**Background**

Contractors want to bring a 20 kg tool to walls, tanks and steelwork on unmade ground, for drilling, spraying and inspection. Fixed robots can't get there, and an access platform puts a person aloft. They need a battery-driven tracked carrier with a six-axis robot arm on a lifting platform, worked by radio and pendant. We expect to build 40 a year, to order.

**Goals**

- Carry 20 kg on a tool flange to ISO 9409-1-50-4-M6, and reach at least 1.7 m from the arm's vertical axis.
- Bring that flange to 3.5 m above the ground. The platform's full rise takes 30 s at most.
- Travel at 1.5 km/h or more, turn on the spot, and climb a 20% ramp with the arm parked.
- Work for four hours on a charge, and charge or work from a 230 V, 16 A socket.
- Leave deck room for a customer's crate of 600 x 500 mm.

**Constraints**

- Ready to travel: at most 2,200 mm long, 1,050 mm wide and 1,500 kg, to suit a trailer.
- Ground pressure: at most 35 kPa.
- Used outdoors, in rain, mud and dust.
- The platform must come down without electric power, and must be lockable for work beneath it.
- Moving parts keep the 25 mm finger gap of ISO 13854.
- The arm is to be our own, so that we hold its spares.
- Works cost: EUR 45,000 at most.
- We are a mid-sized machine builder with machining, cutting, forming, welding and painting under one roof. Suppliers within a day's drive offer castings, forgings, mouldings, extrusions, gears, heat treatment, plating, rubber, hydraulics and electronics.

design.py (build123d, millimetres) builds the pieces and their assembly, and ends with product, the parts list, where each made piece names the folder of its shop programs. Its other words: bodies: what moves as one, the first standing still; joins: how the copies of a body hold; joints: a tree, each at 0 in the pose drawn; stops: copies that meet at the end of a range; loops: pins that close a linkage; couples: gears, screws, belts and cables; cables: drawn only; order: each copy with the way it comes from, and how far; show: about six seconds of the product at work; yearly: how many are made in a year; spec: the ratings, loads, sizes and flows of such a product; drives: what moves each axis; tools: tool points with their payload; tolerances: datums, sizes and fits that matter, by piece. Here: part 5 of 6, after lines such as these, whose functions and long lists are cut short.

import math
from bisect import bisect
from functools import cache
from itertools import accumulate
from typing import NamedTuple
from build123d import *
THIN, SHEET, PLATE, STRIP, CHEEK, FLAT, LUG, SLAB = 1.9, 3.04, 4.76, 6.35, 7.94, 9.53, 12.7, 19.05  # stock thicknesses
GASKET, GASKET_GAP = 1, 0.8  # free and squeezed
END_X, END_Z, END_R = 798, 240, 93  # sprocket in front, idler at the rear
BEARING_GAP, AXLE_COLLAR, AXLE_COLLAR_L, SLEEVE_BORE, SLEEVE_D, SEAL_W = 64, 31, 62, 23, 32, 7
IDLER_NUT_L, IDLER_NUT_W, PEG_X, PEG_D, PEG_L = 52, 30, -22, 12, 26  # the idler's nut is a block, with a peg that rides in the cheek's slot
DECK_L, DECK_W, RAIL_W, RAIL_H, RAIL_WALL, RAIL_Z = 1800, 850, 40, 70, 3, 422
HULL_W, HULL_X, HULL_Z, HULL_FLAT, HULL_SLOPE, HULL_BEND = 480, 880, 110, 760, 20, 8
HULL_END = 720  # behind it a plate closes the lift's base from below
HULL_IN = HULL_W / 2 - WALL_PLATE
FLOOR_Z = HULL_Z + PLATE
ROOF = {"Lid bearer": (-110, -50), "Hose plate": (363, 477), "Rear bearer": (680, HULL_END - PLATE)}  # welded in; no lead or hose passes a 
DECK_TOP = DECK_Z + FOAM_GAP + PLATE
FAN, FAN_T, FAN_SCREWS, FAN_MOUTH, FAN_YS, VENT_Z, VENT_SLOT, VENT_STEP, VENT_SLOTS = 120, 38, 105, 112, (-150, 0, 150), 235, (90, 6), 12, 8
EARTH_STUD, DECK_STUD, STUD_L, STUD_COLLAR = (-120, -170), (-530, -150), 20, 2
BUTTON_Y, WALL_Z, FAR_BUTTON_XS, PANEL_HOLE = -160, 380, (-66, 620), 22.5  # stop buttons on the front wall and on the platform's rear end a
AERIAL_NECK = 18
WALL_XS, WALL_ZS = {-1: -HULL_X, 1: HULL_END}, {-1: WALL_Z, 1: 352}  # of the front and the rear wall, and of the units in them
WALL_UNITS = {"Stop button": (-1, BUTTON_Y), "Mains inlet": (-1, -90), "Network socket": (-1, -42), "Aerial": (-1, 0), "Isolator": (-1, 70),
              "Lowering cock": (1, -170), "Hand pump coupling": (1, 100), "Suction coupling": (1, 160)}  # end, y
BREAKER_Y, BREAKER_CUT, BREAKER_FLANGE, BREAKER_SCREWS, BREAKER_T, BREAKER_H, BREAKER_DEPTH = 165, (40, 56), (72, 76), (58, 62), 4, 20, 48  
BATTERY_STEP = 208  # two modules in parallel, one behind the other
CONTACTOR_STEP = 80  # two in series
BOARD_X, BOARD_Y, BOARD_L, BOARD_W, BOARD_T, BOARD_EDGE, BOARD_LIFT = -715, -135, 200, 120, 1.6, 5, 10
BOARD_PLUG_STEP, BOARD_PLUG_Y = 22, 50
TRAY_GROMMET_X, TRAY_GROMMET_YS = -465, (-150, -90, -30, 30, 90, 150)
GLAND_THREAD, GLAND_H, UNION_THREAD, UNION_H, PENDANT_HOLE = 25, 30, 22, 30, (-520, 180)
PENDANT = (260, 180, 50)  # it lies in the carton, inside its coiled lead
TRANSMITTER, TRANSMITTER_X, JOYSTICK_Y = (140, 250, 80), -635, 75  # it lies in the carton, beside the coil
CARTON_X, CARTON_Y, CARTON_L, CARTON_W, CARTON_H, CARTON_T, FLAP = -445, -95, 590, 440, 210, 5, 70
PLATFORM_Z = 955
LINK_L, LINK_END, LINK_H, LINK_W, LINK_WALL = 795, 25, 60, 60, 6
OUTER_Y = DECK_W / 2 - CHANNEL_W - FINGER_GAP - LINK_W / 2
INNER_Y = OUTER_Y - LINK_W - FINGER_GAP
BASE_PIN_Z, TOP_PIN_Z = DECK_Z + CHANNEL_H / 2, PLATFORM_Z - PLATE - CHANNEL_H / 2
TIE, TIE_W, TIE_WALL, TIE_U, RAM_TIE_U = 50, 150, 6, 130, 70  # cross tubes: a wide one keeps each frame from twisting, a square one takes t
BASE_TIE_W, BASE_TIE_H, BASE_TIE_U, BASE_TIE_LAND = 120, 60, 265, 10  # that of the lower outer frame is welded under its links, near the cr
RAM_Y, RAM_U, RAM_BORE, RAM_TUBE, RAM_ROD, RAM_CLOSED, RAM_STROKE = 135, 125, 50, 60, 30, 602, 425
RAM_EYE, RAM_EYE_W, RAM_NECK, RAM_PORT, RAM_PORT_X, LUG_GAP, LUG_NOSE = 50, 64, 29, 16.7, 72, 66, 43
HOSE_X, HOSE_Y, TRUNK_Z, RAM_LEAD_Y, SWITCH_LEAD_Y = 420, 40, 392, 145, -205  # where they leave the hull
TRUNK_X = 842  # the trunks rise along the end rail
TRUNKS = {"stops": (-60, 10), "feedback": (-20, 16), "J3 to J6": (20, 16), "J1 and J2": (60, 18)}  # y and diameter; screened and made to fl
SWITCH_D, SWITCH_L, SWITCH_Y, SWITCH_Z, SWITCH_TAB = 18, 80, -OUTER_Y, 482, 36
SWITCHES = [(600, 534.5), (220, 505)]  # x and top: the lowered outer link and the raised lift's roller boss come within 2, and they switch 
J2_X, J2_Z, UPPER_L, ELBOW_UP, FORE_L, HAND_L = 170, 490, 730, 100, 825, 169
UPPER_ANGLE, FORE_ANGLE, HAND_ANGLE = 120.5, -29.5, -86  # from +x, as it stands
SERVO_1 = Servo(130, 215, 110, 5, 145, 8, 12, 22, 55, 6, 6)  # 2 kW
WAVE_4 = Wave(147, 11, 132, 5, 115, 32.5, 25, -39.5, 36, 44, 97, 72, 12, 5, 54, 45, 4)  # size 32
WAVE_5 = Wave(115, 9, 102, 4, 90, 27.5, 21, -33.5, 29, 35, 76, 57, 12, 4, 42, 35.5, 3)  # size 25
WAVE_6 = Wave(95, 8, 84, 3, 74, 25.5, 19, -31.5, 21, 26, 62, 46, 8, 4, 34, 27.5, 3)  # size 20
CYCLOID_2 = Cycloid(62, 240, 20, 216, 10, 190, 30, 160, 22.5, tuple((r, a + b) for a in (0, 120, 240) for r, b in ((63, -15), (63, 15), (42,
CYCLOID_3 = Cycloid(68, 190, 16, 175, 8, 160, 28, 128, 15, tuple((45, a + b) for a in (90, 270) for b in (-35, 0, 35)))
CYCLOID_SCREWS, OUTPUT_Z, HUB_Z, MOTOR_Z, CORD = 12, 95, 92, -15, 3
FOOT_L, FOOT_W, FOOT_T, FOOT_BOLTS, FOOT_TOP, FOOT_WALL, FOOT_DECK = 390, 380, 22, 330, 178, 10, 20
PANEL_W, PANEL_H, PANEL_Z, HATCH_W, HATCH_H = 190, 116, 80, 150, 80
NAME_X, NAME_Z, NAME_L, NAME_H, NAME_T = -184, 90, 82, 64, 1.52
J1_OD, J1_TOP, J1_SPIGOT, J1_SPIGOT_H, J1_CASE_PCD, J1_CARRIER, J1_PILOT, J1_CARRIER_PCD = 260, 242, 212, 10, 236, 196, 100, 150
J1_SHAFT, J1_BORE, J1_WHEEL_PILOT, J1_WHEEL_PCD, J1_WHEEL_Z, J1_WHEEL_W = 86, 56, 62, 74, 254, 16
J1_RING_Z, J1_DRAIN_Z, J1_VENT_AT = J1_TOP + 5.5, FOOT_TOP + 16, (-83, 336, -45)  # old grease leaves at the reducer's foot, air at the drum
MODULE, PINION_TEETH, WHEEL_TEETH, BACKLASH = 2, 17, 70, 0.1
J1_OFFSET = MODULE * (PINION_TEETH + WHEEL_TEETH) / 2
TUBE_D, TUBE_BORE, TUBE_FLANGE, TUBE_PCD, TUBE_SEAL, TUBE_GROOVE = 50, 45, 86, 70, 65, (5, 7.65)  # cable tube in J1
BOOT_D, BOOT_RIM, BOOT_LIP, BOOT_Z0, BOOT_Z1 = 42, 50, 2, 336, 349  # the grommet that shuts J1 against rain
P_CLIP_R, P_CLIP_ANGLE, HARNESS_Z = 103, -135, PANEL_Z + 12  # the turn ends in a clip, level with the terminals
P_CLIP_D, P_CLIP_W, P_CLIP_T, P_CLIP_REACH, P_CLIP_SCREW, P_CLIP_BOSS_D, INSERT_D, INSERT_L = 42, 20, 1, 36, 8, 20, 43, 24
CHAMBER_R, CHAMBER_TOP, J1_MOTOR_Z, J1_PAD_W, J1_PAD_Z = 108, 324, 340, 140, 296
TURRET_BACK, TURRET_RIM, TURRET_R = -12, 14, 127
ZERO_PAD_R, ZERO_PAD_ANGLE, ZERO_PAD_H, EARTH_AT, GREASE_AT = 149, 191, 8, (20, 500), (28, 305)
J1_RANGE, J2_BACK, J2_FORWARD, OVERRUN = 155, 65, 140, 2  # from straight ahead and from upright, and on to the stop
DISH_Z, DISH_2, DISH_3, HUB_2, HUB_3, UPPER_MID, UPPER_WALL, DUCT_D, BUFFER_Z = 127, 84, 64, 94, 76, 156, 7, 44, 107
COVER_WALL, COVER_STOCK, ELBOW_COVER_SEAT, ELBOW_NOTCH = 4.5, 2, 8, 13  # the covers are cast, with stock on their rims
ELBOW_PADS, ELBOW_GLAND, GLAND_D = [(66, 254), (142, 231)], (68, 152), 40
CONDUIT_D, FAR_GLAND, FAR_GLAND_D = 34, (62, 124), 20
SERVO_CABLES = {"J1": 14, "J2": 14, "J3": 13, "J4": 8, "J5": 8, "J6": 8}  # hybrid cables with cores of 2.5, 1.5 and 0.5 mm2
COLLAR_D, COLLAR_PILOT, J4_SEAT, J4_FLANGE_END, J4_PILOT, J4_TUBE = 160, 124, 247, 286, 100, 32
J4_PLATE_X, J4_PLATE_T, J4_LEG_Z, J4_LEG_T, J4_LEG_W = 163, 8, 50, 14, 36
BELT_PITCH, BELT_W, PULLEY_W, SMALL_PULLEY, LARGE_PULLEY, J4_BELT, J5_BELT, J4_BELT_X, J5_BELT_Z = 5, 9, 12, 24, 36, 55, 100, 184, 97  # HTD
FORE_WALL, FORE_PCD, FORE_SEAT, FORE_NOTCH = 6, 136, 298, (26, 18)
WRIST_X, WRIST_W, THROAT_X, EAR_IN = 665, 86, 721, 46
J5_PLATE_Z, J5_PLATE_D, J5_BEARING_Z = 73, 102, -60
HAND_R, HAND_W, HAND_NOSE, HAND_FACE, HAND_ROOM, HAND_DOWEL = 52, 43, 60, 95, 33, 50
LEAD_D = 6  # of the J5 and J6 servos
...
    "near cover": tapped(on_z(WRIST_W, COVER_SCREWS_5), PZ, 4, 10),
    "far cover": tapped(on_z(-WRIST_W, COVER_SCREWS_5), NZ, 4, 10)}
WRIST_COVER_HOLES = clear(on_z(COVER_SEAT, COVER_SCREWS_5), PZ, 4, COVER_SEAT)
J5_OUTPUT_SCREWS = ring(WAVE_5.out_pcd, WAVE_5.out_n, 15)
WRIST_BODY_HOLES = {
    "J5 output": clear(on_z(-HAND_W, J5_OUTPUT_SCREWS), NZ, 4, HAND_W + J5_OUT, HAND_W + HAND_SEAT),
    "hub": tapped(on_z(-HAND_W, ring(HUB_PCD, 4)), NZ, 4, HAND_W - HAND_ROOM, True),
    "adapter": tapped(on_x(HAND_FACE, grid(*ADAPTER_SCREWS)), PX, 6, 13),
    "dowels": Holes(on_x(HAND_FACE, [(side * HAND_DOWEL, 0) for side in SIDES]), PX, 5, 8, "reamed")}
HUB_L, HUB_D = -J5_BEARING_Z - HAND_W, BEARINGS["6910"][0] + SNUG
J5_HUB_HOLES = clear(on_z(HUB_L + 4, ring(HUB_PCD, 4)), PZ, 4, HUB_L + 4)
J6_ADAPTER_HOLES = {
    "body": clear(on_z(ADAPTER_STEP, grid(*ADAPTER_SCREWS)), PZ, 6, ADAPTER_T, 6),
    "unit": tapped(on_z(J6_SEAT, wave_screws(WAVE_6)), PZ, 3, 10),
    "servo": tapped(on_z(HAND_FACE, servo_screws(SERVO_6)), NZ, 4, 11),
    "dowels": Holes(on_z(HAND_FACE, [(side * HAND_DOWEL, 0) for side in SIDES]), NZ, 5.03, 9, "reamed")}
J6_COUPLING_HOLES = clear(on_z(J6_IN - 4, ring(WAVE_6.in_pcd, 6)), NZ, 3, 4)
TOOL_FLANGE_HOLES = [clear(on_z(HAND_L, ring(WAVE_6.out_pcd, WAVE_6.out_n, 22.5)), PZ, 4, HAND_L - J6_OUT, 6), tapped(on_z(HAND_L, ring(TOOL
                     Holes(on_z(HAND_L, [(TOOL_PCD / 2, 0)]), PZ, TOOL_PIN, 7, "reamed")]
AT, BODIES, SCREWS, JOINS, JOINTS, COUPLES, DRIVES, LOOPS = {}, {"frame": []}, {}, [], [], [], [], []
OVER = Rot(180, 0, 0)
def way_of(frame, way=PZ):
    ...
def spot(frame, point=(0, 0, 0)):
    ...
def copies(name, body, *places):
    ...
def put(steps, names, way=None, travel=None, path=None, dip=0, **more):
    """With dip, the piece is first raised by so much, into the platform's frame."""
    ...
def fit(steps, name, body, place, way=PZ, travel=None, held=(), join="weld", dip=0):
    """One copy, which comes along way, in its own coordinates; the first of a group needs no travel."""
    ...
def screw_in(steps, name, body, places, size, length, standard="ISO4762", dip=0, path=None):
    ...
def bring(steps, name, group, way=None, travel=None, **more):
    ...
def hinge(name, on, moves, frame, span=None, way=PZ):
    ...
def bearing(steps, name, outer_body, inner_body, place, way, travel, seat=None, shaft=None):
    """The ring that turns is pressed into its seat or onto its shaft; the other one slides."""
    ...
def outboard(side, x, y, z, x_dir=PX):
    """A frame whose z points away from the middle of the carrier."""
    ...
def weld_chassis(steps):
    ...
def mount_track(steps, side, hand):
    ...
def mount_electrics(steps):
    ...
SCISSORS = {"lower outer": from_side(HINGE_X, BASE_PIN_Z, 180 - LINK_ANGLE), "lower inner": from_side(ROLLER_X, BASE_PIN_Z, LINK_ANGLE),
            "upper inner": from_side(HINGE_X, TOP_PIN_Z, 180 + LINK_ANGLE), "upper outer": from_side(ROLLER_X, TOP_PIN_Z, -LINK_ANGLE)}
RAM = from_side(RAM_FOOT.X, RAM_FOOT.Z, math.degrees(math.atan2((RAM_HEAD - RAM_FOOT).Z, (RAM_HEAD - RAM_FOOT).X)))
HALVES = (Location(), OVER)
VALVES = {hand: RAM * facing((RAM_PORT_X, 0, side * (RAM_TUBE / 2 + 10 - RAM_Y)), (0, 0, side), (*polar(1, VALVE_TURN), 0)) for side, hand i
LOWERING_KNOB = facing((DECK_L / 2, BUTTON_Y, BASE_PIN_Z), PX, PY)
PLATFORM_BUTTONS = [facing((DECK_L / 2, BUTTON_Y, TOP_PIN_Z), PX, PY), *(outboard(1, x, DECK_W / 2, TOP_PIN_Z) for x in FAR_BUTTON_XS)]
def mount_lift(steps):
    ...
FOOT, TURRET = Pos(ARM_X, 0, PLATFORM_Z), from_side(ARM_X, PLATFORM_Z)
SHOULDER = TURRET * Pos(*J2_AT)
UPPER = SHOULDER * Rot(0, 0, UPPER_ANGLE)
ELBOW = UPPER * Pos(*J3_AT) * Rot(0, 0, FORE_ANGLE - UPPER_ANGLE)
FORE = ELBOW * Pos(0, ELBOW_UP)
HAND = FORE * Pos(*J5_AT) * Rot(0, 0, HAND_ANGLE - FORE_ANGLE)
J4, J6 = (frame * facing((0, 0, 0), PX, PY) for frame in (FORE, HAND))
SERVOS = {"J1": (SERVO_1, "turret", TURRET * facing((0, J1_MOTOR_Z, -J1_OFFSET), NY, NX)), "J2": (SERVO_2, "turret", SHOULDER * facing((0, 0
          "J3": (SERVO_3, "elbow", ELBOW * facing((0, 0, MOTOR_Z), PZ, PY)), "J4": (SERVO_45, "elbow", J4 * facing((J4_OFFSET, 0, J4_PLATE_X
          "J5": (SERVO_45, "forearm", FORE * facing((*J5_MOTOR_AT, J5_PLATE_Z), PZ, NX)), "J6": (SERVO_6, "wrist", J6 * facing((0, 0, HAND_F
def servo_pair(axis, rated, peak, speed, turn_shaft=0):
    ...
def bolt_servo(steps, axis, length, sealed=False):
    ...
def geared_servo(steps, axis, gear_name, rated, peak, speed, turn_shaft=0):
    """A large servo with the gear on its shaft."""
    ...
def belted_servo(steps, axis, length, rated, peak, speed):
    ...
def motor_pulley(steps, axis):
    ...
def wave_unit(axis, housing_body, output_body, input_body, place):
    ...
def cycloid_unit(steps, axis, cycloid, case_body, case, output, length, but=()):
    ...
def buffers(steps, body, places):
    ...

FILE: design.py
def build_base(steps):
    turret, group = [], []
    fit(turret, "Turret", "turret", TURRET)
    screw_in(turret, "Earth screw", "turret", seats(TURRET_HOLES["earth"], 0, TURRET), 8, 25)
    fit(turret, "Earth nut", "turret", TURRET * Pos(*EARTH_AT, TURRET_FACE - TURRET_RIM) * OVER, PZ, 70)
    fit(turret, "Tube seal", "turret", FOOT * Pos(0, 0, CHAMBER_TOP + SEAL_W) * OVER, PZ, 100, ["Turret-1"], "press")
    unit = copies("J1 reducer", "turret", FOOT) + copies("J1 reducer carrier", "platform", FOOT) + copies("J1 reducer input", "J1 input", FOOT)
    put(group, unit)
    fit(group, "J1 O-ring", "turret", FOOT * Pos(0, 0, J1_RING_Z), PZ, 30)
    wheel = fit(group, "J1 wheel", "J1 input", FOOT * Pos(0, 0, J1_WHEEL_Z), PZ, 30)
    screw_in(group, "J1 wheel screw", "J1 input", seats(J1_WHEEL_HOLES, 0, FOOT * Pos(0, 0, J1_WHEEL_Z)), 5, 25)
    bring(turret, "J1 reducer", group, NZ, 80)
    screw_in(turret, "J1 case screw", "turret", seats(J1_CASE_HOLES, 0, FOOT), 8, 50)
    tube, place = [], FOOT * Pos(0, 0, FOOT_TOP - 5)
    fit(tube, "J1 cable tube", "platform", place)
    fit(tube, "Tube O-ring", "platform", place * Pos(0, 0, sum(TUBE_GROOVE) / 2), PZ, 180)
    bring(turret, "cable tube", tube, NZ, 180)
    screw_in(turret, "Cable tube screw", "platform", seats(J1_TUBE_HOLES, 5, FOOT), 5, 12)
    buffers(turret, "turret", seats(TURRET_HOLES["J1 buffers"], 0, TURRET))
    fit(steps, "Foot", "platform", FOOT)
    bring(steps, "turret", turret, PZ, 100)
    screw_in(steps, "J1 carrier screw", "platform", seats(FOOT_CARRIER_HOLES, 0, FOOT), 12, 40)
    clip = []
    insert = fit(clip, "Clip insert", "platform", FOOT * INSERT)
    fit(clip, "Harness clip", "platform", FOOT * P_CLIP, PZ, 30, [insert], "clamp")
    bring(steps, "harness clip", clip, NZ, 130)
    screw_in(steps, "Clip screw, thread lock", "platform", seats(FOOT_CLIP_HOLE, 2 * P_CLIP_T, FOOT), P_CLIP_SCREW, 16)
    panel, plate = [], FOOT * facing((PANEL_X, 0, PANEL_Z), NX, PY)
    fit(panel, "Connector plate", "platform", plate)
    fit(panel, "Foot connector", "platform", plate * Pos(0, 0, PLATE), PZ, 60)
    screw_in(panel, "Connector screw", "platform", seats(PANEL_PLUG_HOLES, 4, plate), 4, 8)
    bring(steps, "connector plate", panel, NX, 60)
    screw_in(steps, "Connector plate screw, thread lock", "platform", seats(FOOT_PANEL_HOLES, PLATE, FOOT), 5, 12)
    fit(steps, "Name plate", "platform", FOOT * facing((NAME_X, NAME_Y + 2, NAME_Z), NY, PX), PZ, 20)
    screw_in(steps, "Name plate screw, thread lock", "platform", seats(FOOT_NAME_HOLES, NAME_T, FOOT), 3, 6)
    fit(steps, "J1 grommet", "turret", FOOT, PZ, 20, ["Turret-1"], "press")
    pinion = geared_servo(steps, "J1", "J1 pinion", 800, 1960, 110, turn_shaft=-90)
    plugs = seats(TURRET_HOLES["grease"], 0, TURRET) + seats(TURRET_HOLES["vent"], 0, TURRET) + seats(J1_DRAIN, 0, FOOT)
    screw_in(steps, "Grease plug, thread sealant", "turret", plugs, 10, 12, "ISO7380")
    hinge("J1", "platform", "turret", FOOT * Pos(0, 0, FOOT_TOP), (-J1_RANGE, J1_RANGE))
    hinge("J1 input", "turret", "J1 input", FOOT * Pos(0, 0, J1_TOP))
    COUPLES.append({"follows": "J1 input", "drive": "J1", "ratio": 36.75, "between": [unit[2], unit[0]], "unit": True})
    COUPLES.append({"follows": "J1 rotor", "drive": "J1 input", "ratio": WHEEL_TEETH / PINION_TEETH, "between": [pinion, wheel]})


def build_upper_arm(steps):
    unit = cycloid_unit(steps, "J2", CYCLOID_2, "turret", SHOULDER, UPPER, 35, STOP_SCREWS)
    screw_in(steps, "Small grease plug, thread sealant", "turret", seats(TURRET_HOLES["J2 grease"], 0, TURRET), 6, 10, "ISO7380")
    gear = geared_servo(steps, "J2", "J2 input gear", 980, 2700, 140)
    stop = SHOULDER * Pos(0, 0, CYCLOID_2.seat + CYCLOID_2.flange) * Rot(0, 0, STOP_MIDDLE)
    fit(steps, "Stop arc", "turret", stop, PZ, 20)
    screw_in(steps, "Stop screw", "turret", seats(STOP_HOLES, 0, stop), CYCLOID_2.screw, 60)
    group = []
    fit(group, "Upper arm", "upper arm", UPPER)
    buffers(group, "upper arm", seats(UPPER_BUFFER_HOLES, 0, UPPER))
    screw_in(group, "Blanking screw M5, thread sealant", "upper arm", seats(UPPER_CLAMP_HOLES, 0, UPPER), 5, 6, "ISO7380")
    bring(steps, "upper arm", group, NY, 60)
    screw_in(steps, "Output screw", "upper arm", seats(UPPER_BOLT_HOLES[0], 0, UPPER), 12, 50)
    lean = UPPER_ANGLE - 90  # each axis has its whole range; the controller keeps the arm off its own foot and the platform
    hinge("J2", "turret", "upper arm", SHOULDER * Pos(0, 0, OUTPUT_Z), (lean - J2_BACK, lean + J2_FORWARD), NZ)
    COUPLES.append({"follows": "J2 rotor", "drive": "J2", "ratio": -121, "between": [gear, unit[1]], "unit": True})


def build_elbow(steps):
    elbow, drive, collar, seat = [], [], [], J4 * Pos(0, 0, J4_SEAT)
    fit(elbow, "Elbow housing", "elbow", ELBOW)
    screw_in(elbow, "Blanking screw M5, thread sealant", "elbow", seats(ELBOW_HOLES["clamp"], 0, ELBOW), 5, 6, "ISO7380")
    unit = cycloid_unit(elbow, "J3", CYCLOID_3, "elbow", ELBOW, UPPER * Pos(*J3_AT), 30)
    screw_in(elbow, "Small grease plug, thread sealant", "elbow", seats(ELBOW_HOLES["J3 grease"], 0, ELBOW), 6, 10, "ISO7380")
    gear = geared_servo(elbow, "J3", "J3 input gear", 410, 1000, 135)
    fit(drive, "J4 bracket", "elbow", J4 * Pos(0, 0, J4_PLATE_X))
    fit(drive, "J4 nut plate", "elbow", SERVOS["J4"][2] * Pos(0, 0, J4_PLATE_T), PZ, 40)
    belted_servo(drive, "J4", 20, 65, 190, 270)
    small = motor_pulley(drive, "J4")
    belt = fit(drive, "J4 belt", "elbow", J4 * Pos(0, 0, J4_BELT_X), PZ, 30)  # with the servo slid in, the input pulley's bare end enters its loop
    bring(elbow, "J4 drive", drive, path=[[v * 75 for v in way_of(ELBOW, NX)], [v * 260 for v in way_of(ELBOW, (*polar(1, 157), 0))]])
    screw_in(elbow, "J4 bracket screw", "elbow", seats(ELBOW_HOLES["bracket"], 0, ELBOW), 5, 20)
    fit(elbow, "J4 collar", "elbow", J4, PZ, 20)
    wave = wave_unit("J4", "elbow", "forearm", "J4 input", seat)
    put(collar, wave)
    large = fit(collar, "J4 input pulley", "J4 input", seat, NZ, 20)
    screw_in(collar, "J4 pulley screw", "J4 input", seats(wave_input_holes(WAVE_4), WAVE_4.in_z - J4_WEB, seat), 4, 35)
    bring(elbow, "J4 reducer", collar, way_of(J4), 110)
    screw_in(elbow, "J4 reducer screw", "elbow", seats(J4_COLLAR_HOLES, WAVE_4.flange, J4), 5, 50)
    fit(elbow, "Conduit fitting", "elbow", ELBOW * Pos(*ELBOW_GLAND, GLAND_Z), PZ, 30, ["Elbow housing-1"], "press")
    fit(elbow, "Cable fitting", "elbow", ELBOW * Pos(*FAR_GLAND, -GLAND_Z) * OVER, PZ, 30, ["Elbow housing-1"], "press")
    fit(elbow, "Elbow gasket", "elbow", ELBOW * SEAM.location, PZ, 30)
    fit(elbow, "Elbow cover", "elbow", ELBOW * SEAM.offset(GASKET_GAP).location, PZ, 30)
    screw_in(elbow, "Elbow cover screw", "elbow", seats(ELBOW_HOLES["cover"], GASKET_GAP + ELBOW_COVER_SEAT, ELBOW), 4, 16)
    bring(steps, "elbow", elbow, PY, 60)
    screw_in(steps, "Output screw", "upper arm", seats(UPPER_BOLT_HOLES[1], 0, UPPER), 12, 50)
    drop = UPPER_ANGLE - 90 - FORE_ANGLE
    hinge("J3", "upper arm", "elbow", ELBOW * Pos(0, 0, OUTPUT_Z), (drop - 75, drop + 110))
    hinge("J4", "elbow", "forearm", seat, (-180, 180))
    hinge("J4 input", "elbow", "J4 input", seat)
    COUPLES.append({"follows": "J3 rotor", "drive": "J3", "ratio": -121, "between": [gear, unit[0]], "unit": True})
    COUPLES.append({"follows": "J4 input", "drive": "J4", "ratio": -50, "between": [wave[2], wave[1]], "unit": True})
    COUPLES.append({"follows": "J4 rotor", "drive": "J4 input", "between": [small, large], "belt": belt})


J4_WEB, J5_FRAME = J4_BELT_X - J4_SEAT - PULLEY_W / 2, FORE * facing((*J5_AT, J5_OUT + WAVE_5.out_z), NZ, PX)
J5_PULLEY_Z, J5_WEB = J5_OUT + WAVE_5.out_z - J5_BELT_Z, WAVE_5.in_z - 4


def build_forearm(steps):
    output, fore, drive = [], [], []
    flange = fit(output, "J4 flange", "forearm", J4)
    fit(output, "J4 cable tube", "forearm", J4, PZ, 130, [flange], "press")
    bring(steps, "J4 output", output, way_of(J4), 130)
    screw_in(steps, "J4 flange screw", "forearm", seats(J4_FLANGE_HOLES[0], 0, J4), 5, 20)
    fit(fore, "Forearm", "forearm", FORE)
    body = fit(fore, "Wrist body", "wrist", HAND, PX, 130)
    wave = copies("J5 reducer", "forearm", J5_FRAME) + copies("J5 reducer output", "wrist", HAND * facing((0, 0, J5_OUT + WAVE_5.out_z), NZ, PX)) + copies("J5 reducer input", "J5 input", J5_FRAME)
    put(fore, wave, way_of(FORE), 60)
    screw_in(fore, "J5 reducer screw", "forearm", seats(FOREARM_HOLES["J5 unit"], WAVE_5.flange, FORE), 4, 16)
    screw_in(fore, "J5 output screw", "wrist", seats(WRIST_BODY_HOLES["J5 output"], 0, HAND), 4, 12)
    for x, y in J5_OUTPUT_SCREWS:
        fit(fore, "Wrist plug", "wrist", HAND * Pos(x, y, -HAND_W), NZ, 55, [body], "press")
    hub, pivot = HAND * facing((0, 0, -HAND_W), NZ, PX), []
    bearing(pivot, "J5 bearing", "forearm", "wrist", FORE * Pos(*J5_AT, J5_BEARING_Z), PZ, 30, shaft=fit(pivot, "J5 hub", "wrist", hub))
    bring(fore, "J5 hub", pivot, way_of(hub), 60)
    screw_in(fore, "J5 hub screw", "wrist", seats(J5_HUB_HOLES, 0, hub), 4, 30)
    large = fit(fore, "J5 input pulley", "J5 input", J5_FRAME, NZ, 20)
    screw_in(fore, "Input screw", "J5 input", seats(wave_input_holes(WAVE_5), WAVE_5.in_z - J5_WEB, J5_FRAME), 3, 8)
    plate = FORE * Pos(*J5_MOTOR_AT, J5_PLATE_Z)
    fit(drive, "J5 motor plate", "forearm", plate)
    belted_servo(drive, "J5", 12, 63, 137, 240)
    bring(fore, "J5 drive", drive, way_of(FORE), 160)
    screw_in(fore, "J5 plate screw", "forearm", [plate * Pos(x, y, 6) for x, y in J5_PLATE_SCREWS], 5, 16)
    belt = fit(fore, "J5 belt", "forearm", FORE * Pos(*J5_AT, J5_BELT_Z) * Rot(0, 0, 180), PZ, 30)
    small = motor_pulley(fore, "J5")
    bring(steps, "forearm", fore, way_of(J4), 40)
    for place in seats(J4_FLANGE_HOLES[1], FORE_SEAT - J4_FLANGE_END, J4):
        screw_in(steps, "Forearm screw", "forearm", [place], 8, 25)
    hinge("J5", "forearm", "wrist", HAND, (FORE_ANGLE - HAND_ANGLE - 115, FORE_ANGLE - HAND_ANGLE + 115))
    hinge("J5 input", "forearm", "J5 input", FORE * Pos(*J5_AT, J5_SEAT))
    COUPLES.append({"follows": "J5 input", "drive": "J5", "ratio": -80, "between": [wave[2], wave[1]], "unit": True})
    COUPLES.append({"follows": "J5 rotor", "drive": "J5 input", "between": [small, large], "belt": belt})


def build_hand(steps):
    hand, group, seat = [], [], J6 * Pos(0, 0, J6_SEAT)
    fit(hand, "J6 adapter", "wrist", J6)
    pair, shaft = servo_pair("J6", 23, 56, 375, turn_shaft=90)
    put(hand, pair, way_of(J6, NZ), 50)
    bolt_servo(hand, "J6", 16)
    wave = wave_unit("J6", "wrist", "flange", "J6 rotor", seat)
    put(group, wave)
    fit(group, "J6 coupling", "J6 rotor", J6, NZ, 25)
    screw_in(group, "Input screw", "J6 rotor", seats(J6_COUPLING_HOLES, 0, J6), 3, 8)
    bring(hand, "J6 reducer", group, way_of(J6), 60)
    screw_in(hand, "J6 reducer screw", "wrist", seats(J6_ADAPTER_HOLES["unit"], WAVE_6.flange, J6), 3, 16)
    fit(hand, "Tool flange", "flange", J6, PZ, 20)
    screw_in(hand, "Tool flange screw", "flange", seats(TOOL_FLANGE_HOLES[0], 0, J6), 4, 12)
    for place in seats(WRIST_BODY_HOLES["dowels"], -7, HAND):
        fit(steps, "Wrist dowel", "wrist", place, PZ, 20, ["Wrist body-1"], "press")
    bring(steps, "hand", hand, way_of(J6), 130)
    screw_in(steps, "J6 adapter screw", "wrist", seats(J6_ADAPTER_HOLES["body"], 0, J6), 6, 25)
    fit(steps, "Hub grommet", "wrist", AT["J5 hub"][0] * Pos(0, 0, HUB_L + 4), PZ, 30, ["J5 hub-1"], "press")
    for half in HALVES:  # once the J5 and J6 leads are plugged in
        fit(steps, "Wrist gasket", "forearm", FORE * half * Pos(0, 0, WRIST_W), PZ, 40)
        cover = FORE * half * Pos(0, 0, WRIST_W + GASKET_GAP)
        fit(steps, "Wrist cover", "forearm", cover, PZ, 40)
        screw_in(steps, "Wrist cover screw", "forearm", seats(WRIST_COVER_HOLES, 0, cover), 4, 16)
    hinge("J6", "wrist", "flange", seat, (-360, 360))
    COUPLES.append({"follows": "J6 rotor", "drive": "J6", "ratio": -50, "between": [wave[2], wave[1]], "unit": True})


def build():
    steps, arm = [], []
    weld_chassis(steps)
    mount_track(steps, -1, "left")
    mount_track(steps, 1, "right")
    mount_electrics(steps)
    mount_lift(steps)
    for stage in (build_base, build_upper_arm, build_elbow, build_forearm, build_hand):
        stage(arm)
    bring(steps, "arm", arm, PZ, 100)
    for place in seats(FOOT_BOLT_HOLES, 0, FOOT):
        fit(steps, "Foot washer", "platform", place, PZ, 20)
        screw_in(steps, "Foot bolt", "platform", [place * Pos(0, 0, 3)], 16, 45)
    carton = fit(steps, "Carton", "frame", Pos(CARTON_X, CARTON_Y, DECK_TOP), PZ, 300, ["Deck plate-1"], "rests")
    for name, x in (("Cable coil", COIL_X), ("Teach pendant", COIL_X), ("Radio transmitter", TRANSMITTER_X)):
        fit(steps, name, "frame", Pos(x, CARTON_Y, DECK_TOP + CARTON_T), PZ, 300, [carton], "rests")
    return steps


ORDER = build()


# ================================================================ cables and hoses
BOARD_PLUGS = {name: (BOARD_PLUG_STEP * (k % 8 - 3.5), BOARD_PLUG_Y * (1 if k > 7 else -1)) for k, name in enumerate(
    ["front stop", "platform stops", "low limit", "high limit", "power pack", "near lock", "far lock", "inverter", "contactor 1", "radio", "contactor 2", "safety", "travel", "supply", "arm", "tilt"])}


def via(body, frame, *points, swept=False):
    return [(body, Vector(spot(frame, tuple(p))), swept) for p in points]


def fixed(*points, swept=False):
    return via("frame", Location(), *points, swept=swept)


def cable(d, corners, finish="black rubber"):
    """It runs straight from corner to corner, and round each on an arc; where it hangs free, it sweeps through its points in one curve."""
    points = [p for body, p, swept in corners]
    ways = [(b - a).normalized() for a, b in zip(points, points[1:])]
    halves = [math.radians(a.get_angle(b)) / 2 for a, b in zip(ways, ways[1:])]
    wants = [0, *(0 if corner[2] else 4 * d * math.tan(half) + 3 for corner, half in zip(corners[1:], halves)), 0]
    shares = [min(1, (b - a).length / max(u + v, 1)) for a, b, u, v in zip(points, points[1:], wants, wants[1:])]
    stations = [(corners[0][0], points[0], ways[0])]
    for k, ((body, p, swept), a, b, half) in enumerate(zip(corners[1:], ways, ways[1:], halves)):
        if swept:
            stations.append((body, p, (a * (points[k + 2] - p).length + b * (p - points[k]).length).normalized()))
            continue
        reach = wants[k + 1] * min(shares[k:k + 2])
        middle = p + (b - a) * (reach / (4 * math.cos(half / 2) ** 2))
        stations += [(body, p - a * reach, a), (body, middle, (a + b).normalized()), (body, p + b * reach, b)]
    stations.append((corners[-1][0], points[-1], ways[-1]))
    kept = [s for s, after in zip(stations, stations[1:]) if (after[1] - s[1]).length > 1] + stations[-1:]
    return {"d": d, "finish": finish, "through": [[body, [round(v, 2) for v in p], [round(v, 4) for v in way]] for body, p, way in kept]}


def at_z(point, z):
    return Vector(Vector(point).X, Vector(point).Y, z)


def jumper(d, a, b, z, finish="black rubber"):
    """It rises from a to z, and comes down on b."""
    return cable(d, fixed(a, at_z(a, z), at_z(b, z), b), finish)


def through_tray(start, y, z, low):
    """From a stud on the tray up to z, and down through a grommet."""
    return fixed(start, at_z(start, z), (TRAY_GROMMET_X, y, z), (TRAY_GROMMET_X, y, low))


def from_board(d, plug, z, *points, then=()):
    start = Vector(BOARD_X, BOARD_Y, TRAY_TOP + BOARD_LIFT + BOARD_T) + Vector(BOARD_PLUGS[plug])
    return cable(d, [*fixed(start, at_z(start, z), *points), *then], SIGNAL)


def aft(y, z, x):
    """Along the tray's side, and on under the lid as far as x."""
    return (-600, y, z), (x, y, z)


def behind_wall(name, depth=40):
    end, y = WALL_UNITS[name]
    return Vector(WALL_XS[end] - end * depth, y, WALL_ZS[end])


def into(name, label, length):
    """The last, straight run to a port."""
    return port(name, label) + Vector(PORTS[name][label][0]) * length, port(name, label)


EARTH, LIVE, SIGNAL = "#9fc020 rubber", "red rubber", "#2a2d32 plastic"
WELL_X, UNDER_TRAY = -85, 285  # leads go down between the inverter and the batteries, and forward under the tray


def power_cables():
    isolator, rear, second = behind_wall("Isolator"), Vector(BATTERY_STEP, 0, 0), Vector(CONTACTOR_STEP, 0, 0)
    plus, minus, pump, converter = port("Battery", "+"), port("Battery", "-"), port("Pump fuse", "out"), port("Converter fuse", "in")
    fused, breaker = plus + FUSE_STUD, Vector(BREAKER_DEPTH - HULL_X, BREAKER_Y, WALL_Z)
    feed, between, bus = port("Contactor", "in"), port("Contactor", "out"), port("Contactor", "out") + second
    down = lambda start, y, z: [start, (WELL_X, y, start.Z), (WELL_X, y, z)]
    leads = [cable(12, fixed(plus, plus + rear / 2 + (0, 25, 0), plus + rear), LIVE),
             cable(12, fixed(minus, minus + rear / 2 - (0, 25, 0), minus + rear)),
             cable(12, fixed(*down(minus, *PORTS["Inverter"]["-"][1:3]), port("Inverter", "-"))),
             cable(12, fixed(*down(fused, fused.Y, UNDER_TRAY), (TRAY_GROMMET_X, 90, UNDER_TRAY), (TRAY_GROMMET_X, 90, 440), (-640, 80, 440), (-690, 58, 440), (-790, 64, WALL_Z), isolator - (0, 6, 0)), LIVE),
             cable(12, fixed(feed, at_z(feed, 470), (-740, 60, 470), (-795, 76, WALL_Z), isolator + (0, 6, 0)), LIVE),
             cable(12, fixed(isolator + (0, 6, 0), at_z(isolator + (0, 6, 0), 299), (-700, 0, 299), (-420, 0, 299), (WELL_X, port("Inverter", "+").Y, 299), *into("Inverter", "+", 62)), LIVE),
             cable(12, fixed(between, feed + second), "copper"),  # a link bar
             jumper(12, bus, port("Traction controller", "+"), 455, LIVE),
             jumper(4, port("Precharge resistor", "in"), feed + second, 486, LIVE),
             cable(4, fixed(*into("Precharge resistor", "out", 65)[::-1], (-640, -12, 426), (-560, -12, 426), bus), LIVE),
             cable(12, through_tray(port("Traction controller", "-"), 143.5, 455, UNDER_TRAY) + fixed(*down(minus, 143.5, UNDER_TRAY)[::-1])),
             jumper(7, bus, port("Pump fuse", "in"), 445, LIVE),
             cable(7, fixed(pump, at_z(pump, 459), (-640, 40, 459), (-640, 218, 452), (-400, 218, 402), (372, 218, 402), (400, 218, 340), (425, 100, 285), *into("Power pack", "+", 50)), LIVE),
             cable(7, fixed(minus + rear, (385, minus.Y, minus.Z), (385, 60, 262), *into("Power pack", "-", 50))),
             cable(5, fixed(converter, at_z(converter, 420), (-800, 70, 420), (-812, 70, 386), isolator + (0, 0, 6)), LIVE),
             jumper(5, port("Converter fuse", "out"), port("Converter", "+"), 432, LIVE),
             jumper(5, port("Traction controller", "-"), port("Converter", "-"), 466),
             cable(12, fixed(behind_wall("Mains inlet"), (-805, -62, WALL_Z), (-720, -68, 455), (TRAY_GROMMET_X, -90, 455), (TRAY_GROMMET_X, -90, UNDER_TRAY), (WELL_X, -70, UNDER_TRAY - 13),
                             *into("Inverter", "mains", 62))),
             cable(12, fixed(*into("Inverter", "230 V", 62)[::-1], (WELL_X, 160, UNDER_TRAY), (TRAY_GROMMET_X, 156.5, UNDER_TRAY), (TRAY_GROMMET_X, 156.5, 470), (-740, BREAKER_Y, 470),
                             breaker + (45, 0, 14), breaker + (0, 0, 14))),
             cable(12, fixed(breaker, breaker + (40, 0, 0), (-735, 194, 410), (-660, 194, 410), (-580, 104, 410), *into("Arm controller", "230 V", 60))),
             cable(6, fixed(port("Inverter", "earth"), (*EARTH_STUD, port("Inverter", "earth").Z), (*EARTH_STUD, FLOOR_Z + STUD_L)), EARTH),
             cable(6, through_tray((*DECK_STUD, DECK_TOP - PLATE - STUD_L), -144, 435, UNDER_TRAY) + fixed((WELL_X, EARTH_STUD[1], UNDER_TRAY), (WELL_X, EARTH_STUD[1], 160), (*EARTH_STUD, FLOOR_Z + STUD_L)), EARTH)]
    for side, hand in zip(SIDES, ("left", "right")):
        leads.append(cable(14, through_tray(port("Traction controller", hand), side * 30, 480, END_Z) + via("frame", outboard(side, -END_X, HULL_IN, END_Z), TRACK_SOCKET)))
    return leads

def control_cables():
    supply, coil, second = port("Converter", "24 V"), port("Contactor", "coil"), Vector(CONTACTOR_STEP, 0, 0)
    fans = [Vector(HULL_END - PLATE - FAN_T / 2, y, VENT_Z + FAN / 2) for y in FAN_YS]
    leads = [cable(6, fixed(supply, at_z(supply, 412), (-530, -192, 386), (-470, -222, 385), (fans[0].X, -222, 385), at_z(fans[0] - (0, 50, 0), 325), fans[0] - (0, 50, 0))),
             *(jumper(6, a + (0, 40, 0), b - (0, 40, 0), 325) for a, b in zip(fans, fans[1:])),
             cable(4, fixed(behind_wall("Aerial", AERIAL_NECK), (-825, 0, WALL_Z), (-825, 45, 404), *into("Radio receiver", "aerial", 33))),
             cable(6, fixed(behind_wall("Network socket"), (-822, -42, WALL_Z), (-805, -8, 396), (-660, 5, 400), *into("Arm controller", "network", 60)), SIGNAL),
             from_board(5, "tilt", 376, (-655, -8, 376), (-760, -8, 376), *into("Tilt switch", "board", 20)),
             from_board(6, "supply", 405, at_z(supply, 405), supply),
             from_board(6, "front stop", WALL_Z, behind_wall("Stop button", 47)),
             from_board(8, "safety", 480, *into("Safety relay", "board", 34)),
             from_board(7, "radio", 460, *into("Radio receiver", "board", 89)),
             from_board(6, "travel", 385, (-690, -10, 385), *into("Traction controller", "board", 32)),
             from_board(8, "arm", 415, *into("Arm controller", "board", 150)),
             from_board(5, "contactor 1", 440, at_z(coil, 440), coil),
             from_board(5, "contactor 2", 468, at_z(coil + second, 468), coil + second),
             from_board(5, "inverter", 395, (-520, -185, 395), (TRAY_GROMMET_X, -156, 395), (TRAY_GROMMET_X, -156, 310), (WELL_X, 40, 310), *into("Inverter", "control", 62)),
             from_board(6, "power pack", 402, *aft(-208, 402, 360), (385, -216, 345), (425, -100, 285), *into("Power pack", "control", 50))]
    for (x, top), plug, side in zip(SWITCHES, ("low limit", "high limit"), SIDES):
        way = math.copysign(1, HOSE_X - x)
        end, up, z = Vector(x + way * SWITCH_D / 2, SWITCH_Y, top - SWITCH_L + 6), HOSE_X - way * TWIN_STEP / 2, 388 + 3 * side
        leads.append(from_board(5, plug, z, *aft(SWITCH_LEAD_Y, z, up), (up, SWITCH_LEAD_Y, 490), end + (way * 60, 0, 0), end))
    low = Vector(COIL_X, CARTON_Y, DECK_TOP + CARTON_T + COIL_D)
    top, deck = low + (0, COIL_R, (COIL_TURNS - 1) * (COIL_D - 1)), DECK_TOP + COIL_D / 2 + 2
    leads.append(cable(COIL_D, fixed(top, (-230, 90, 720), (-250, 70, 815), (-135, 30, 815), (-125, -60, 640), (-125, -40, deck), (-125, PENDANT_HOLE[1], deck), (-340, PENDANT_HOLE[1], deck),
                                     (-420, PENDANT_HOLE[1], 590), (*PENDANT_HOLE, 590), (*PENDANT_HOLE, port("Arm controller", "pendant").Z), port("Arm controller", "pendant"))))
    leads.append(cable(COIL_D, fixed(low + (0, -PENDANT[1] / 2, 0), low + (0, -140, 0), low + (*polar(COIL_R, -55), 0))))
    return leads


def up_the_scissors(y):
    """Through its gland and up to the platform, between the cylinders. It is strapped to each cross tube that it passes; the straps are left out"""
    lie = 11
    over, on_base_tie = TIE / 2 + lie, [(BASE_TIE_U + end * BASE_TIE_W / 2, LINK_H / 2 - lie, -y) for end in SIDES]
    return (fixed((HULL_END - 75, y, TRUNK_Z), (TRUNK_X, y, TRUNK_Z), (TRUNK_X, y, 595))
            + via("lower outer", SCISSORS["lower outer"], *on_base_tie, (LINK_L / 2 + 120, -lie, -y), (LINK_L + 20, over + 26, -y))
            + via("upper inner", SCISSORS["upper inner"], (LINK_L + 20, -over - 26, -y), (LINK_L - TIE_U + 20, -over, -y), (LINK_L / 2 + 80, -over, -y), (RAM_U + 60, over + 4, -y), (RAM_TIE_U - 40, over + 4, -y)))


def hand_hoses():
    """From the power pack to the rear wall."""
    def hose(label, unit, aside=0):
        out, x, y, d = PORTS["Power pack"][label]
        end = behind_wall(unit) + (0, aside, 0)
        return cable(d, fixed(port("Power pack", label), (x, y, end.Z), end - (45, 0, 0), end))

    return [hose("hand pump", "Hand pump coupling"), hose("suction", "Suction coupling"), hose("to cock", "Lowering cock", 4), hose("from cock", "Lowering cock", -4)]


def lift_cables():
    leads = hand_hoses()
    for side, hand in zip(SIDES, ("near", "far")):
        barrel, y = f"{hand} barrel", side * HOSE_Y
        outlet, sensor = port("Power pack", f"{hand} hose"), port("Arm controller", f"{hand} sensor")
        valve = lambda end, out, aside=0: via(barrel, VALVES[hand], Vector(end) - (0, 0, aside), Vector(end) + (out, 0, -aside), swept=True)
        leads.append(cable(13, fixed(outlet, (HOSE_X, y, outlet.Z), (HOSE_X, y, RAIL_Z - UNION_H))))
        leads.append(cable(13, valve(VALVE_HOSE, 10) + fixed(*[(HOSE_X, y, RAIL_Z + UNION_H + up) for up in (10, 0)], swept=True)))
        fore, back = ([(HOSE_X + way * TWIN_STEP / 2, side * RAM_LEAD_Y, z) for z in (RAIL_Z + GLAND_H + 10, RAIL_Z + GLAND_H, sensor.Z)] for way in SIDES)
        leads.append(cable(5, via(barrel, RAM, *[(RAM_BASE + 20, -RAM_TUBE / 2 - out, -side * RAM_Y) for out in (0, 10)], swept=True) + fixed(*fore[:2], swept=True)
                           + fixed(fore[2], (HOSE_X - 115, sensor.Y, sensor.Z), sensor), SIGNAL))
        leads.append(from_board(5, f"{hand} lock", 397, *aft(-219 + 3 * side, 397, HOSE_X - 45), (HOSE_X - 45, side * RAM_LEAD_Y, sensor.Z), back[2],
                                then=(valve(VALVE_COIL, 10, 10) + fixed(*back[:2], swept=True))[::-1]))
        pull = valve(VALVE_PULL, 15)  # Bowden cable from the lowering knob; it lies free under the base tie
        leads.append(cable(5, pull + fixed((560, side * (HOSE_Y + RAM_LEAD_Y) / 2, 470), swept=True) + via("frame", LOWERING_KNOB, *[(3 * side, 0, -out) for out in (100, 90, 40)], swept=True)))
    for k, trunk in enumerate(("feedback", "J3 to J6", "J1 and J2")):
        (y, d), socket = TRUNKS[trunk], port("Arm controller", trunk)
        under_foot = ((445, -15), (279, -15), (228, -82), (0, -82), (0, 26), (HARNESS_X + 40, PANEL_Z - 12), (HARNESS_X, PANEL_Z - 12))
        leads.append(cable(d, fixed(socket, (HOSE_X + 30, socket.Y, socket.Z)) + up_the_scissors(y)[:-1] + via("platform", FOOT, (445, y, -130), *[(x, 19 * (k - 1), z) for x, z in under_foot])))
    rear, front, far = (lambda out, aside=0, place=place: via("platform", place, (aside, 0, -47 - out)) for place in PLATFORM_BUTTONS)
    under = lambda *xs: via("platform", Location(), *[(x, (INNER_Y + OUTER_Y) / 2, PLATFORM_Z - PLATE - 6) for x in xs])
    y, d = TRUNKS["stops"]
    leads.append(from_board(d, "platform stops", 408, *aft(-222, 408, HOSE_X + 50), then=up_the_scissors(y) + rear(35, -4) + rear(0, -4)))
    behind_trunks = via("platform", Location(), (825, -118, TOP_PIN_Z + 15), *[(875, across, TOP_PIN_Z + 28) for across in (-80, 200)])
    leads.append(cable(6, rear(0, 4) + rear(30, 4) + behind_trunks + under(825, FAR_BUTTON_XS[1] + 4) + far(40, 4) + far(0, 4), SIGNAL))
    leads.append(cable(6, far(0, -4) + far(40, -4) + under(FAR_BUTTON_XS[1] - 4, FAR_BUTTON_XS[0] + 25) + front(40) + front(0), SIGNAL))
    return leads


LEAD_PLUG_D, LEAD_PLUG_XS, LEAD_PLUG_Y, LEAD_PLUG_Z = 15, (708, 752), 28, -97  # the J5 and J6 leads are plugged under the far wrist cover
TORSION_GRADE = "robot grade with a polyurethane jacket, rated for torsion of +-360 deg/m"  # all seven leads through J1


def arm_cables():
    """One cable a servo, from the foot's connector round the bell and up through J1; four go on in the conduit and the upper arm.
    The soft polyurethane conduit lies close over the rims of the dishes, and flexes inside them."""
    duct, over_rim = UPPER_MID - 3, 220
    conduit = (via("turret", TURRET, (-38, 378, 56), (-8, 372, 100), (30, 352, 146), (74, 342, 188), (126, 362, over_rim - 4), (160, 416, over_rim), swept=True)
               + via("upper arm", UPPER, (52, 0, duct + 6), (100, 0, duct), (UPPER_L / 2, 18, UPPER_MID), (UPPER_L - 95, 0, duct - 1), (UPPER_L - 48, 0, duct + 5), swept=True)
               + via("elbow", ELBOW, (-31, 60, over_rim - 3), (-10, 118, over_rim), (32, 152, 192), (61, 156, 146), (*ELBOW_GLAND, GLAND_Z + 14), (*ELBOW_GLAND, GLAND_Z + 8), swept=True))
    plug = lambda axis, out=0: via(SERVOS[axis][1], SERVOS[axis][2], Vector(servo_socket(SERVOS[axis][0])) + (out, 0, 0))
    fore = lambda *points: via("forearm", FORE, *points)
    covered = lambda *points: fore(*on_z(LEAD_PLUG_Z, points))
    x, y = ELBOW_GLAND
    inside = via("turret", TURRET, (-38, 378, 56)) + conduit[1:-1]
    wrist = lambda side: (inside + via("elbow", ELBOW, (x, y - 4, 50), (x + 10, ELBOW_UP + 4, 40), (125, ELBOW_UP, 5 * side))
                          + fore((480, 0, 5 * side), (600, 22 * side, -20), (660, 29 * side, -45)) + covered((688, side * LEAD_PLUG_Y), (LEAD_PLUG_XS[0], side * LEAD_PLUG_Y)))
    ways = {"J1": via("turret", TURRET, (-110, OVER_J1, -52), (-115, J1_MOTOR_Z + SERVO_1.length - 20, -J1_OFFSET)) + plug("J1"),
            "J2": via("turret", TURRET, (112, 388, -56), (J2_X, 372, -130)) + plug("J2", 55) + plug("J2"),
            "J3": inside + via("elbow", ELBOW, (x, y - 8, 64), (*FAR_GLAND, 12), (*FAR_GLAND, -135), (0, 124, -190)) + plug("J3"),
            "J4": inside + via("elbow", ELBOW, (x - 2, y + 4, 70)) + plug("J4", 16) + plug("J4"),
            "J5": wrist(-1), "J6": wrist(1)}

    def through_j1(terminal, at):
        """Only the clip and the grommet hold it. Between them it lies untied and greased, once round the bell and up the tube, and all that length
        takes J1's twist. The turn lies lower than the terminals, so that water drips off."""
        y, z = terminal[0], HARNESS_Z + terminal[1]
        behind_clip = (INSERT * Pos(*at, -FAN_OUT)).position
        loop = [(frame * Pos(*at)).position for frame in (INSERT, *LOOP_FRAMES[::-1])]
        return (via("platform", FOOT, (HARNESS_X, y, z), (HARNESS_X + 30, y, z), behind_clip) + via("platform", FOOT, *loop, (*at, FOOT_TOP), swept=True)
                + via("turret", FOOT, (*at, BOOT_Z1), (*at, OVER_J1 + at[1])))

    leads = [cable(CONDUIT_D, conduit)]
    for axis, d in SERVO_CABLES.items():
        leads.append(cable(d, through_j1(TERMINALS[axis], BOOT_WAYS[axis]) + ways[axis], "#20242a rubber") | {"bought": f"screened hybrid servo cable, {TORSION_GRADE}"})
    leads += [cable(LEAD_PLUG_D, covered(*[(x, side * LEAD_PLUG_Y) for x in LEAD_PLUG_XS]), "black plastic") for side in SIDES]
    leads.append(cable(LEAD_D, plug("J5") + plug("J5", 19) + fore((624, -24, -68), (664, -16, -70)) + covered((690, 0), (772, 10), (772, -LEAD_PLUG_Y), (LEAD_PLUG_XS[1], -LEAD_PLUG_Y))))
    # The J6 lead lies in a loose turn round J5's axis, which takes up the wrist's tilt.
    leads.append(cable(LEAD_D, plug("J6") + fore((*J5_AT, -88), (FORE_L - 38, 0, -88)) + covered((FORE_L - 38, -38), (FORE_L + 38, -38), (FORE_L + 38, LEAD_PLUG_Y), (LEAD_PLUG_XS[1], LEAD_PLUG_Y))))
    stud = TURRET_FACE - 25
    leads.append(cable(EARTH_LEAD_D, through_j1(TERMINALS["earth"], (0, 0)) + via("turret", TURRET, (EARTH_AT[0] - 4, 450, stud), (*EARTH_AT, stud)), EARTH) | {"bought": f"earth lead, {TORSION_GRADE}"})
    return leads


HARNESS_X, FAN_OUT, OVER_J1 = PANEL_X - PLATE + PLUG_DEPTH, 37, 401
TERMINALS = {"J1": (-20, 1), "J2": (0, -7), "J3": (20, 1), "J4": (-34, -7), "J5": (5, 5), "J6": (34, -7), "earth": (-5, 3)}  # y, and height over the clip's middle
CABLES = power_cables() + control_cables() + lift_cables() + arm_cables()

# ================================================================ what is made and what is bought
S235, C45, IRON, A356, ALUMINIUM = "mild steel S235", "steel C45", "ductile iron", "aluminium A356", "aluminium 6061-T6"
BLACK, RED = "#17181a paint", "#c8202c paint"
GEARMOTOR = "brushless DC gear motor 48 V 2.2 kW, 3000 rpm, right-angle 60 to 1, 380 N m at the output, with Hall sensor encoder and spring brake 8 N m with release screw"
CYLINDER = "hydraulic cylinder 50/30 x 425, single-acting, eye ends for 30 mm pins, 180 bar, with position sensor"
STOP_BUTTON = "emergency stop switch for a 22 mm hole, latching mushroom head, with a clip-on block of two NC contacts, 24 V 6 A"
# J2's brake gives 1,450 N m at the arm: 1.5 times what it has to hold, and too little to lift the tracks when it falls in.
# At full axis speed the wrist's servos turn up to 3,400 rpm, of the 5,000 that they allow.
MOTORS = {axis: f"AC servo motor {axis}, 230 V {power} kW, {torque} N m, 3000 rpm, with 17-bit absolute encoder and 24 V brake {brake} N m" + ", flying lead with plug" * (power < 1)
          for axis, power, torque, brake in [("J1", 2, 6.4, 10), ("J2", 3, 9.5, 12), ("J3", 1.5, 4.8, 10), ("J4", 0.4, 1.27, 1.5), ("J5", 0.4, 1.27, 1.5), ("J6", 0.2, 0.64, 1.5)]}
REDUCERS = {"J1": "hollow cycloidal reducer 100C, 36.75 to 1, 980 N m, with angular-contact main bearings and lip seal",
            "J2": "cycloidal reducer 110E, 121 to 1, 1080 N m, with angular-contact main bearings and lip seal",
            "J3": "cycloidal reducer 40E, 121 to 1, 412 N m, with angular-contact main bearings and lip seal",
            "J4": "strain wave reducer, size 32 with a 36 mm bore and crossed roller bearing, 50 to 1, 76 N m",
            "J5": "strain wave reducer, size 25 with a 29 mm bore and crossed roller bearing, 80 to 1, 63 N m",
            "J6": "strain wave reducer, size 20 with a 21 mm bore and crossed roller bearing, 50 to 1, 25 N m"}


def made(material, finish, *holes):
    return {"material": material, "finish": finish, **({"threads": threads(*holes)} if holes else {})}


def steel(*holes):
    return made(S235, BLACK, *holes)


def bought(name, material, finish, grams, *holes, **more):
    return {"bought": name, **made(material, finish, *holes), "grams": grams, **more}


def rubber(name, grams, **more):
    return bought(name, "rubber", "black rubber", grams, **more)


def boxed(unit, name, finish, grams, *holes):
    return bought(name, "aluminium", finish, grams, unit_holes(UNITS[unit]), *holes)


def thread(male, d, pitch, z0, z1):
    return {"male": male, "d": d, "pitch": pitch, "from": [0, 0, z0], "to": [0, 0, z1]}


def gland(leads):
    return bought(f"nylon cable gland M25 x 1.5, IP68, with strain relief, for {leads}", "pa6", "black plastic", 16, threads=[thread(True, GLAND_THREAD, 1.5, -11, 0)])


def on_wall(name, material, finish, grams):
    return bought(name, material, finish, grams, threads=[thread(True, 22, 1.5, -16, -0.5)])


PIECES = {
    "Hull floor": steel(FAN_HOLES, BREAKER_HOLES, TRUNK_HOLES, *HOOD_HOLES),
    "Hull side": steel(LOUVRE_HOLES),
    "Hull tube": steel(),
    "Track cheek": steel(CHEEK_HOLES),
    "Track beam": steel(),
    "Tray ledge": steel(LEDGE_HOLE),
    **{name: steel(*roof_holes(name)) for name in ROOF},
    "Switch bracket": steel(),
    "Hinge gusset": steel(),
    "Side guard": steel(),
    "Rear guard": steel(),
    "Tension bridge": steel(BRIDGE_HOLE),
    "End rail": steel(),
    "Mid rail": steel(),
    "Deck rail": steel(),
    "Rivet nut": bought("steel rivet nut M5 with a sunk head, for a 3 mm wall", "zinc steel", "zinc steel", 1.6, threads=[thread(False, 5, 0.8, RIVET_NUT_THREAD - RIVET_NUT_L, -RIVET_NUT_L)]),
    "Side channel": steel(),
    "End channel": steel(),
    "Far channel": steel(),
    "Rear channel": steel(),
    "Hinge lug": steel(HINGE_LUG_HOLES),
    "Pin boss": steel(),
    "Roller boss": steel(),
    "Bush boss": steel(),
    "Load roller": made(C45, BLACK),
    "Top roller": made(C45, BLACK),
    "Idler": made(IRON, BLACK),
    "Axle": made(C45, "zinc steel"),
    "Seal sleeve": made("stainless steel 303", "stainless steel"),
    "Wheel bearing outer ring": bought("ball bearing 6205-2RS C3, 25 x 52 x 15", "bearing steel", "bright steel", 88),
    "Wheel bearing inner ring": bought("ball bearing 6205-2RS C3, 25 x 52 x 15", "bearing steel", "bright steel", 42),
    "Wheel seal": rubber("rotary shaft seal 32 x 52 x 7, type A, nbr", 18),
    "Axle nut": {"bought": "ISO4032 M12"},
    "Axle shim": bought("shim washer 13 x 32 x 1", "stainless steel", "stainless steel", 5),
    "Idler washer": {"bought": "ISO7089 M12"},
    "Idler nut": made(C45, "zinc steel", IDLER_NUT_HOLE),
    "Idler peg": {"bought": f"ISO2338 {PEG_D}x{PEG_L}"},
    "Fork back": steel(),
    "Fork arm": steel(),
    "Tension lock nut": {"bought": "ISO4032 M20"},
    "Sprocket housing": made(C45, BLACK),
    "Drive bearing outer ring": bought("ball bearing 6208-2RS C3, 40 x 80 x 18", "bearing steel", "bright steel", 250),
    "Drive bearing inner ring": bought("ball bearing 6208-2RS C3, 40 x 80 x 18", "bearing steel", "bright steel", 120),
    "Drive shaft": made("alloy steel 42CrMo4", "blackened steel", DRIVE_SHAFT_HOLE),
    "Circlip": bought("internal circlip DIN 472 80 x 2.5", "spring steel", "blackened steel", 22, flexible=True),
    "Drive seal": rubber("rotary shaft seal 50 x 80 x 10, type A, nbr", 50),
    "Drive sleeve": made("stainless steel 303", "stainless steel"),
    "Gearbox key": bought("parallel key DIN 6885 A 10 x 8 x 90", "steel", "bright steel", 55),
    "Sprocket key": bought("parallel key DIN 6885 A 10 x 8 x 80", "steel", "bright steel", 49),
    "Track gearmotor": bought(GEARMOTOR, "aluminium", BLACK, 29000, GEARBOX_HOLES),
    "Track gearmotor output": bought(GEARMOTOR, "alloy steel", "bright steel", 3600),
    "Sprocket": made("alloy steel 42CrMo4", BLACK),
    "End washer": made(C45, "zinc steel"),
    "Rubber track": rubber("rubber track 200 x 72 x 54, with steel bars and cords", 42000, flexible=True),
    "Spacer": made(C45, BLACK),
    "Side plate": steel(),
    "Battery": boxed("Battery", "LiFePO4 battery 48 V 100 Ah with protection (BMS), thermistors and 125 A breaker", "blue paint", 41000, BATTERY_TERMINALS),
    "Inverter": boxed("Inverter", "inverter and charger 48 V to 230 V, 6 kVA, with mains transfer switch, 16 A input limit, remote switch and mains contact", "aluminium", 14000),
    "Power pack": boxed("Power pack", "hydraulic power pack 48 V 0.8 kW, 4.7 l/min, 3 l tank, relief valve 70 bar, check valve, 24 V lowering valve, and spare pressure and tank ports", "grey paint", 17000),
    "Earth nut": {"bought": "ISO4032 M8"},
    "Earth stud": bought("weld stud M8 x 20 with collar, for earthing", "mild steel", "bright steel", 10, threads=[thread(True, 8, 1.25, STUD_COLLAR, STUD_L)]),
    "Earth washer": bought("serrated lock washer DIN 6798 A 8.4", "spring steel", "zinc steel", 0.8),
    "Vent hood": bought("vent hood 140 x 140 with filter mat, IP55", "pa6", "black plastic", 110),
    "Louvre": bought("louvre vent 308 x 68 with filter mat, IP54", "pa6", "black plastic", 190),
    "Fan": bought("axial fan 120 x 120 x 38, 24 V 20 W, 310 m3/h, 230 Pa, with guard and speed control by thermistor", "pbt", "black plastic", 330),
    "Tray": made(S235, "zinc steel", TRAY_BOARD_HOLES),
    "Arm controller": boxed("Arm controller", "robot controller with six servo drives, brake outputs, braking resistor, safe torque off, CAN, Ethernet and 24 V inputs and outputs, 230 V 6 kVA", "light grey paint", 12000),
    "Traction controller": boxed("Traction controller", "two-channel brushless motor controller 48 V, 2 x 120 A, with CAN, brake outputs and precharge contact", "aluminium", 2200),
    "Converter": boxed("Converter", "DC converter 48 V to 24 V, 15 A", "aluminium", 700),
    "Contactor": boxed("Contactor", "main contactor 48 V 300 A, coil 24 V, with mirror contact", "black plastic", 450),
    "Precharge resistor": boxed("Precharge resistor", "wirewound resistor 22 ohm 50 W in an aluminium housing", "aluminium", 110),
    "Safety relay": boxed("Safety relay", "two-channel safety relay 24 V 6 A, PL e, with cross-short detection, monitored reset, feedback loop, and instant and delayed contacts", "yellow plastic", 400),
    "Main fuse": bought("terminal fuse 200 A, 58 V, on its holder", "pa6", "black plastic", 90),
    "Converter fuse": boxed("Converter fuse", "fuse 15 A 58 V in its holder", "black plastic", 40),
    "Pump fuse": boxed("Pump fuse", "fuse 40 A 58 V in its holder", "black plastic", 40),
    "Tilt switch": boxed("Tilt switch", "two-axis tilt switch 24 V, 1 A, on while within 2 degrees of level", "black plastic", 70),
    "Radio receiver": boxed("Radio receiver", "radio control receiver 24 V, with two stop relays, start relay, CAN and aerial socket", "yellow plastic", 300),
    "Board standoff": bought("hexagon standoff M3 x 10, male and female", "brass", "brass", 2, threads=[thread(True, 3, 0.5, 0, -6), thread(False, 3, 0.5, BOARD_LIFT, BOARD_LIFT - 6)]),
    "Control board": made("FR4", "green"),
    "Stop button": bought(STOP_BUTTON, "pa6", "red plastic", 28, threads=[thread(True, 22, 1.5, -13, -0.5)]),
    "Stop contacts": bought(STOP_BUTTON, "pa6", "grey plastic", 28),
    "Panel nut": bought("panel nut M22 x 1.5", "pa6", "grey plastic", 4, threads=[thread(False, 22, 1.5, 0, 6)]),
    "Isolator": on_wall("lockable battery isolator switch 48 V 300 A", "pa6", "red plastic", 240),
    "Mains breaker": bought("two-pole breaker with RCD, 230 V 32 A 30 mA, in a panel housing with lockable flap, IP67", "pa6", "grey plastic", 300),
    "Mains inlet": on_wall("mains inlet socket 230 V 16 A with cap, IP67", "pa6", "black plastic", 80),
    "Network socket": on_wall("Ethernet socket with cap, IP67", "pa6", "black plastic", 30),
    "Hand pump coupling": on_wall("self-sealing hydraulic quick coupling ISO 7241-A with bulkhead thread M22 x 1.5 and cap", "steel", "zinc steel", 170),
    "Suction coupling": on_wall("self-sealing hydraulic quick coupling ISO 7241-B with bulkhead thread M22 x 1.5 and cap", "steel", "zinc steel", 170),
    "Lowering cock": on_wall("hydraulic needle valve with knob, 210 bar, with bulkhead thread M22 x 1.5", "steel", "zinc steel", 280),
    "Lowering knob": on_wall("pull knob with return spring and two Bowden cables, with bulkhead thread M22 x 1.5", "pa6", "red plastic", 60),
    "Aerial": on_wall("stub aerial 433 MHz", "pa6", "black plastic", 60),
    "Battery lid": steel(),
    "Hull lid": steel(),
    "Battery lid seal": bought("self-adhesive EPDM foam tape 20 x 3", "foam", "black rubber", 15),
    "Hull lid seal": bought("self-adhesive EPDM foam tape 20 x 3", "foam", "black rubber", 12),
    "Deck seal": bought("self-adhesive EPDM foam tape 20 x 3", "foam", "black rubber", 38),
    "Tray grommet": rubber("rubber grommet 35 x 28 x 3", 6, flexible=True),
    "Pendant gland": gland("a 12 mm lead"),
    "Trunk gland": gland("a 16 mm lead"),
    "Large trunk gland": gland("an 18 mm lead"),
    "Twin gland": gland("two 5 mm leads"),
    "Stop lead gland": gland("a 10 mm lead"),
    "Hose union": bought("bulkhead hose union M22 x 1.5 with sealing ring", "steel", "zinc steel", 140, threads=[thread(True, UNION_THREAD, 1.5, -12, 0)]),
    "Gland nut": bought("lock nut M25 x 1.5", "pa6", "black plastic", 3, threads=[thread(False, GLAND_THREAD, 1.5, 0, 6)]),
    "Limit switch": bought("inductive limit switch M18 x 1, 24 V, sensing 5 mm, NO and NC outputs", "brass", "nickel", 70, threads=[thread(True, SWITCH_D, 1, 0, SWITCH_L)]),
    "Switch nut": bought("lock nut M18 x 1", "brass", "nickel", 8, threads=[thread(False, SWITCH_D, 1, 0, 4)]),
    "Deck plate": steel(),
    "Lock pin": bought("clevis pin ISO 2341 A 20 x 80", "steel", "blackened steel", 220),
    "Lift roller": made(C45, "zinc steel", LIFT_ROLLER_HOLE),
    "Outer link": steel(),
    "Inner link": steel(INNER_LINK_HOLES),
    "Base tie": steel(),
    "Outer tie": steel(),
    "Inner tie": steel(),
    "Cylinder tie": steel(),
    "Cylinder lug": steel(LUG_HOLES),
    "Pivot bush": bought("flanged composite bush 30 x 34 x 16, flange 42", "bronze", "bronze", 31),
    "Pivot pin": made(C45, "nickel"),
    "Cylinder pin": made(C45, "nickel"),
    "Pivot shim": bought("shim washer DIN 988 30 x 42 x 2", "stainless steel", "stainless steel", 11),
    "Pivot cap": bought("push-in cover cap 42 for an 8 mm hole", "pe", "black plastic", 3),
    "Base spindle": made(C45, "nickel"),
    "Top spindle": made(C45, "nickel"),
    "Keeper": steel(),
    "Cylinder barrel": bought(CYLINDER, "steel", BLACK, 5600, threads=[{"male": False, "d": RAM_PORT, "pitch": 1.337, "from": [RAM_PORT_X, 0, -RAM_TUBE / 2 - 10], "to": [RAM_PORT_X, 0, 2 - RAM_TUBE / 2]}]),
    "Cylinder rod": bought(CYLINDER, "steel, hard chromed", "chrome", 3900),
    "Lock valve": bought("solenoid lock valve G 3/8, 24 V 12 W, normally shut, with manual pull release and lowering flow limiter", "steel", BLACK, 750, threads=[thread(True, RAM_PORT, 1.337, 0, -10)]),
    "Pad beam": steel(),
    "Arm pad": steel(PAD_HOLES),
    "Platform plate": steel(),
    "Foot": made(IRON, BLACK, FOOT_PANEL_HOLES, FOOT_NAME_HOLES, FOOT_CLIP_HOLE),
    "Foot washer": {"bought": "ISO7089 M16"},
    "Connector plate": steel(PANEL_PLUG_HOLES),
    "Foot connector": bought("heavy-duty connector with lid, harness terminals and 3.6 V encoder battery", "aluminium", BLACK, 600),
    "Name plate": made("aluminium 5052-H32", "#4a4e55 paint"),
    "Turret": made(IRON, RED, *TURRET_HOLES.values()),
    "Tube seal": rubber("rotary shaft seal 50 x 65 x 7, type A, nbr", 20),
    "J1 reducer": bought(REDUCERS["J1"], "alloy steel", "#d9ccb0 paint", 11000, J1_DRAIN),
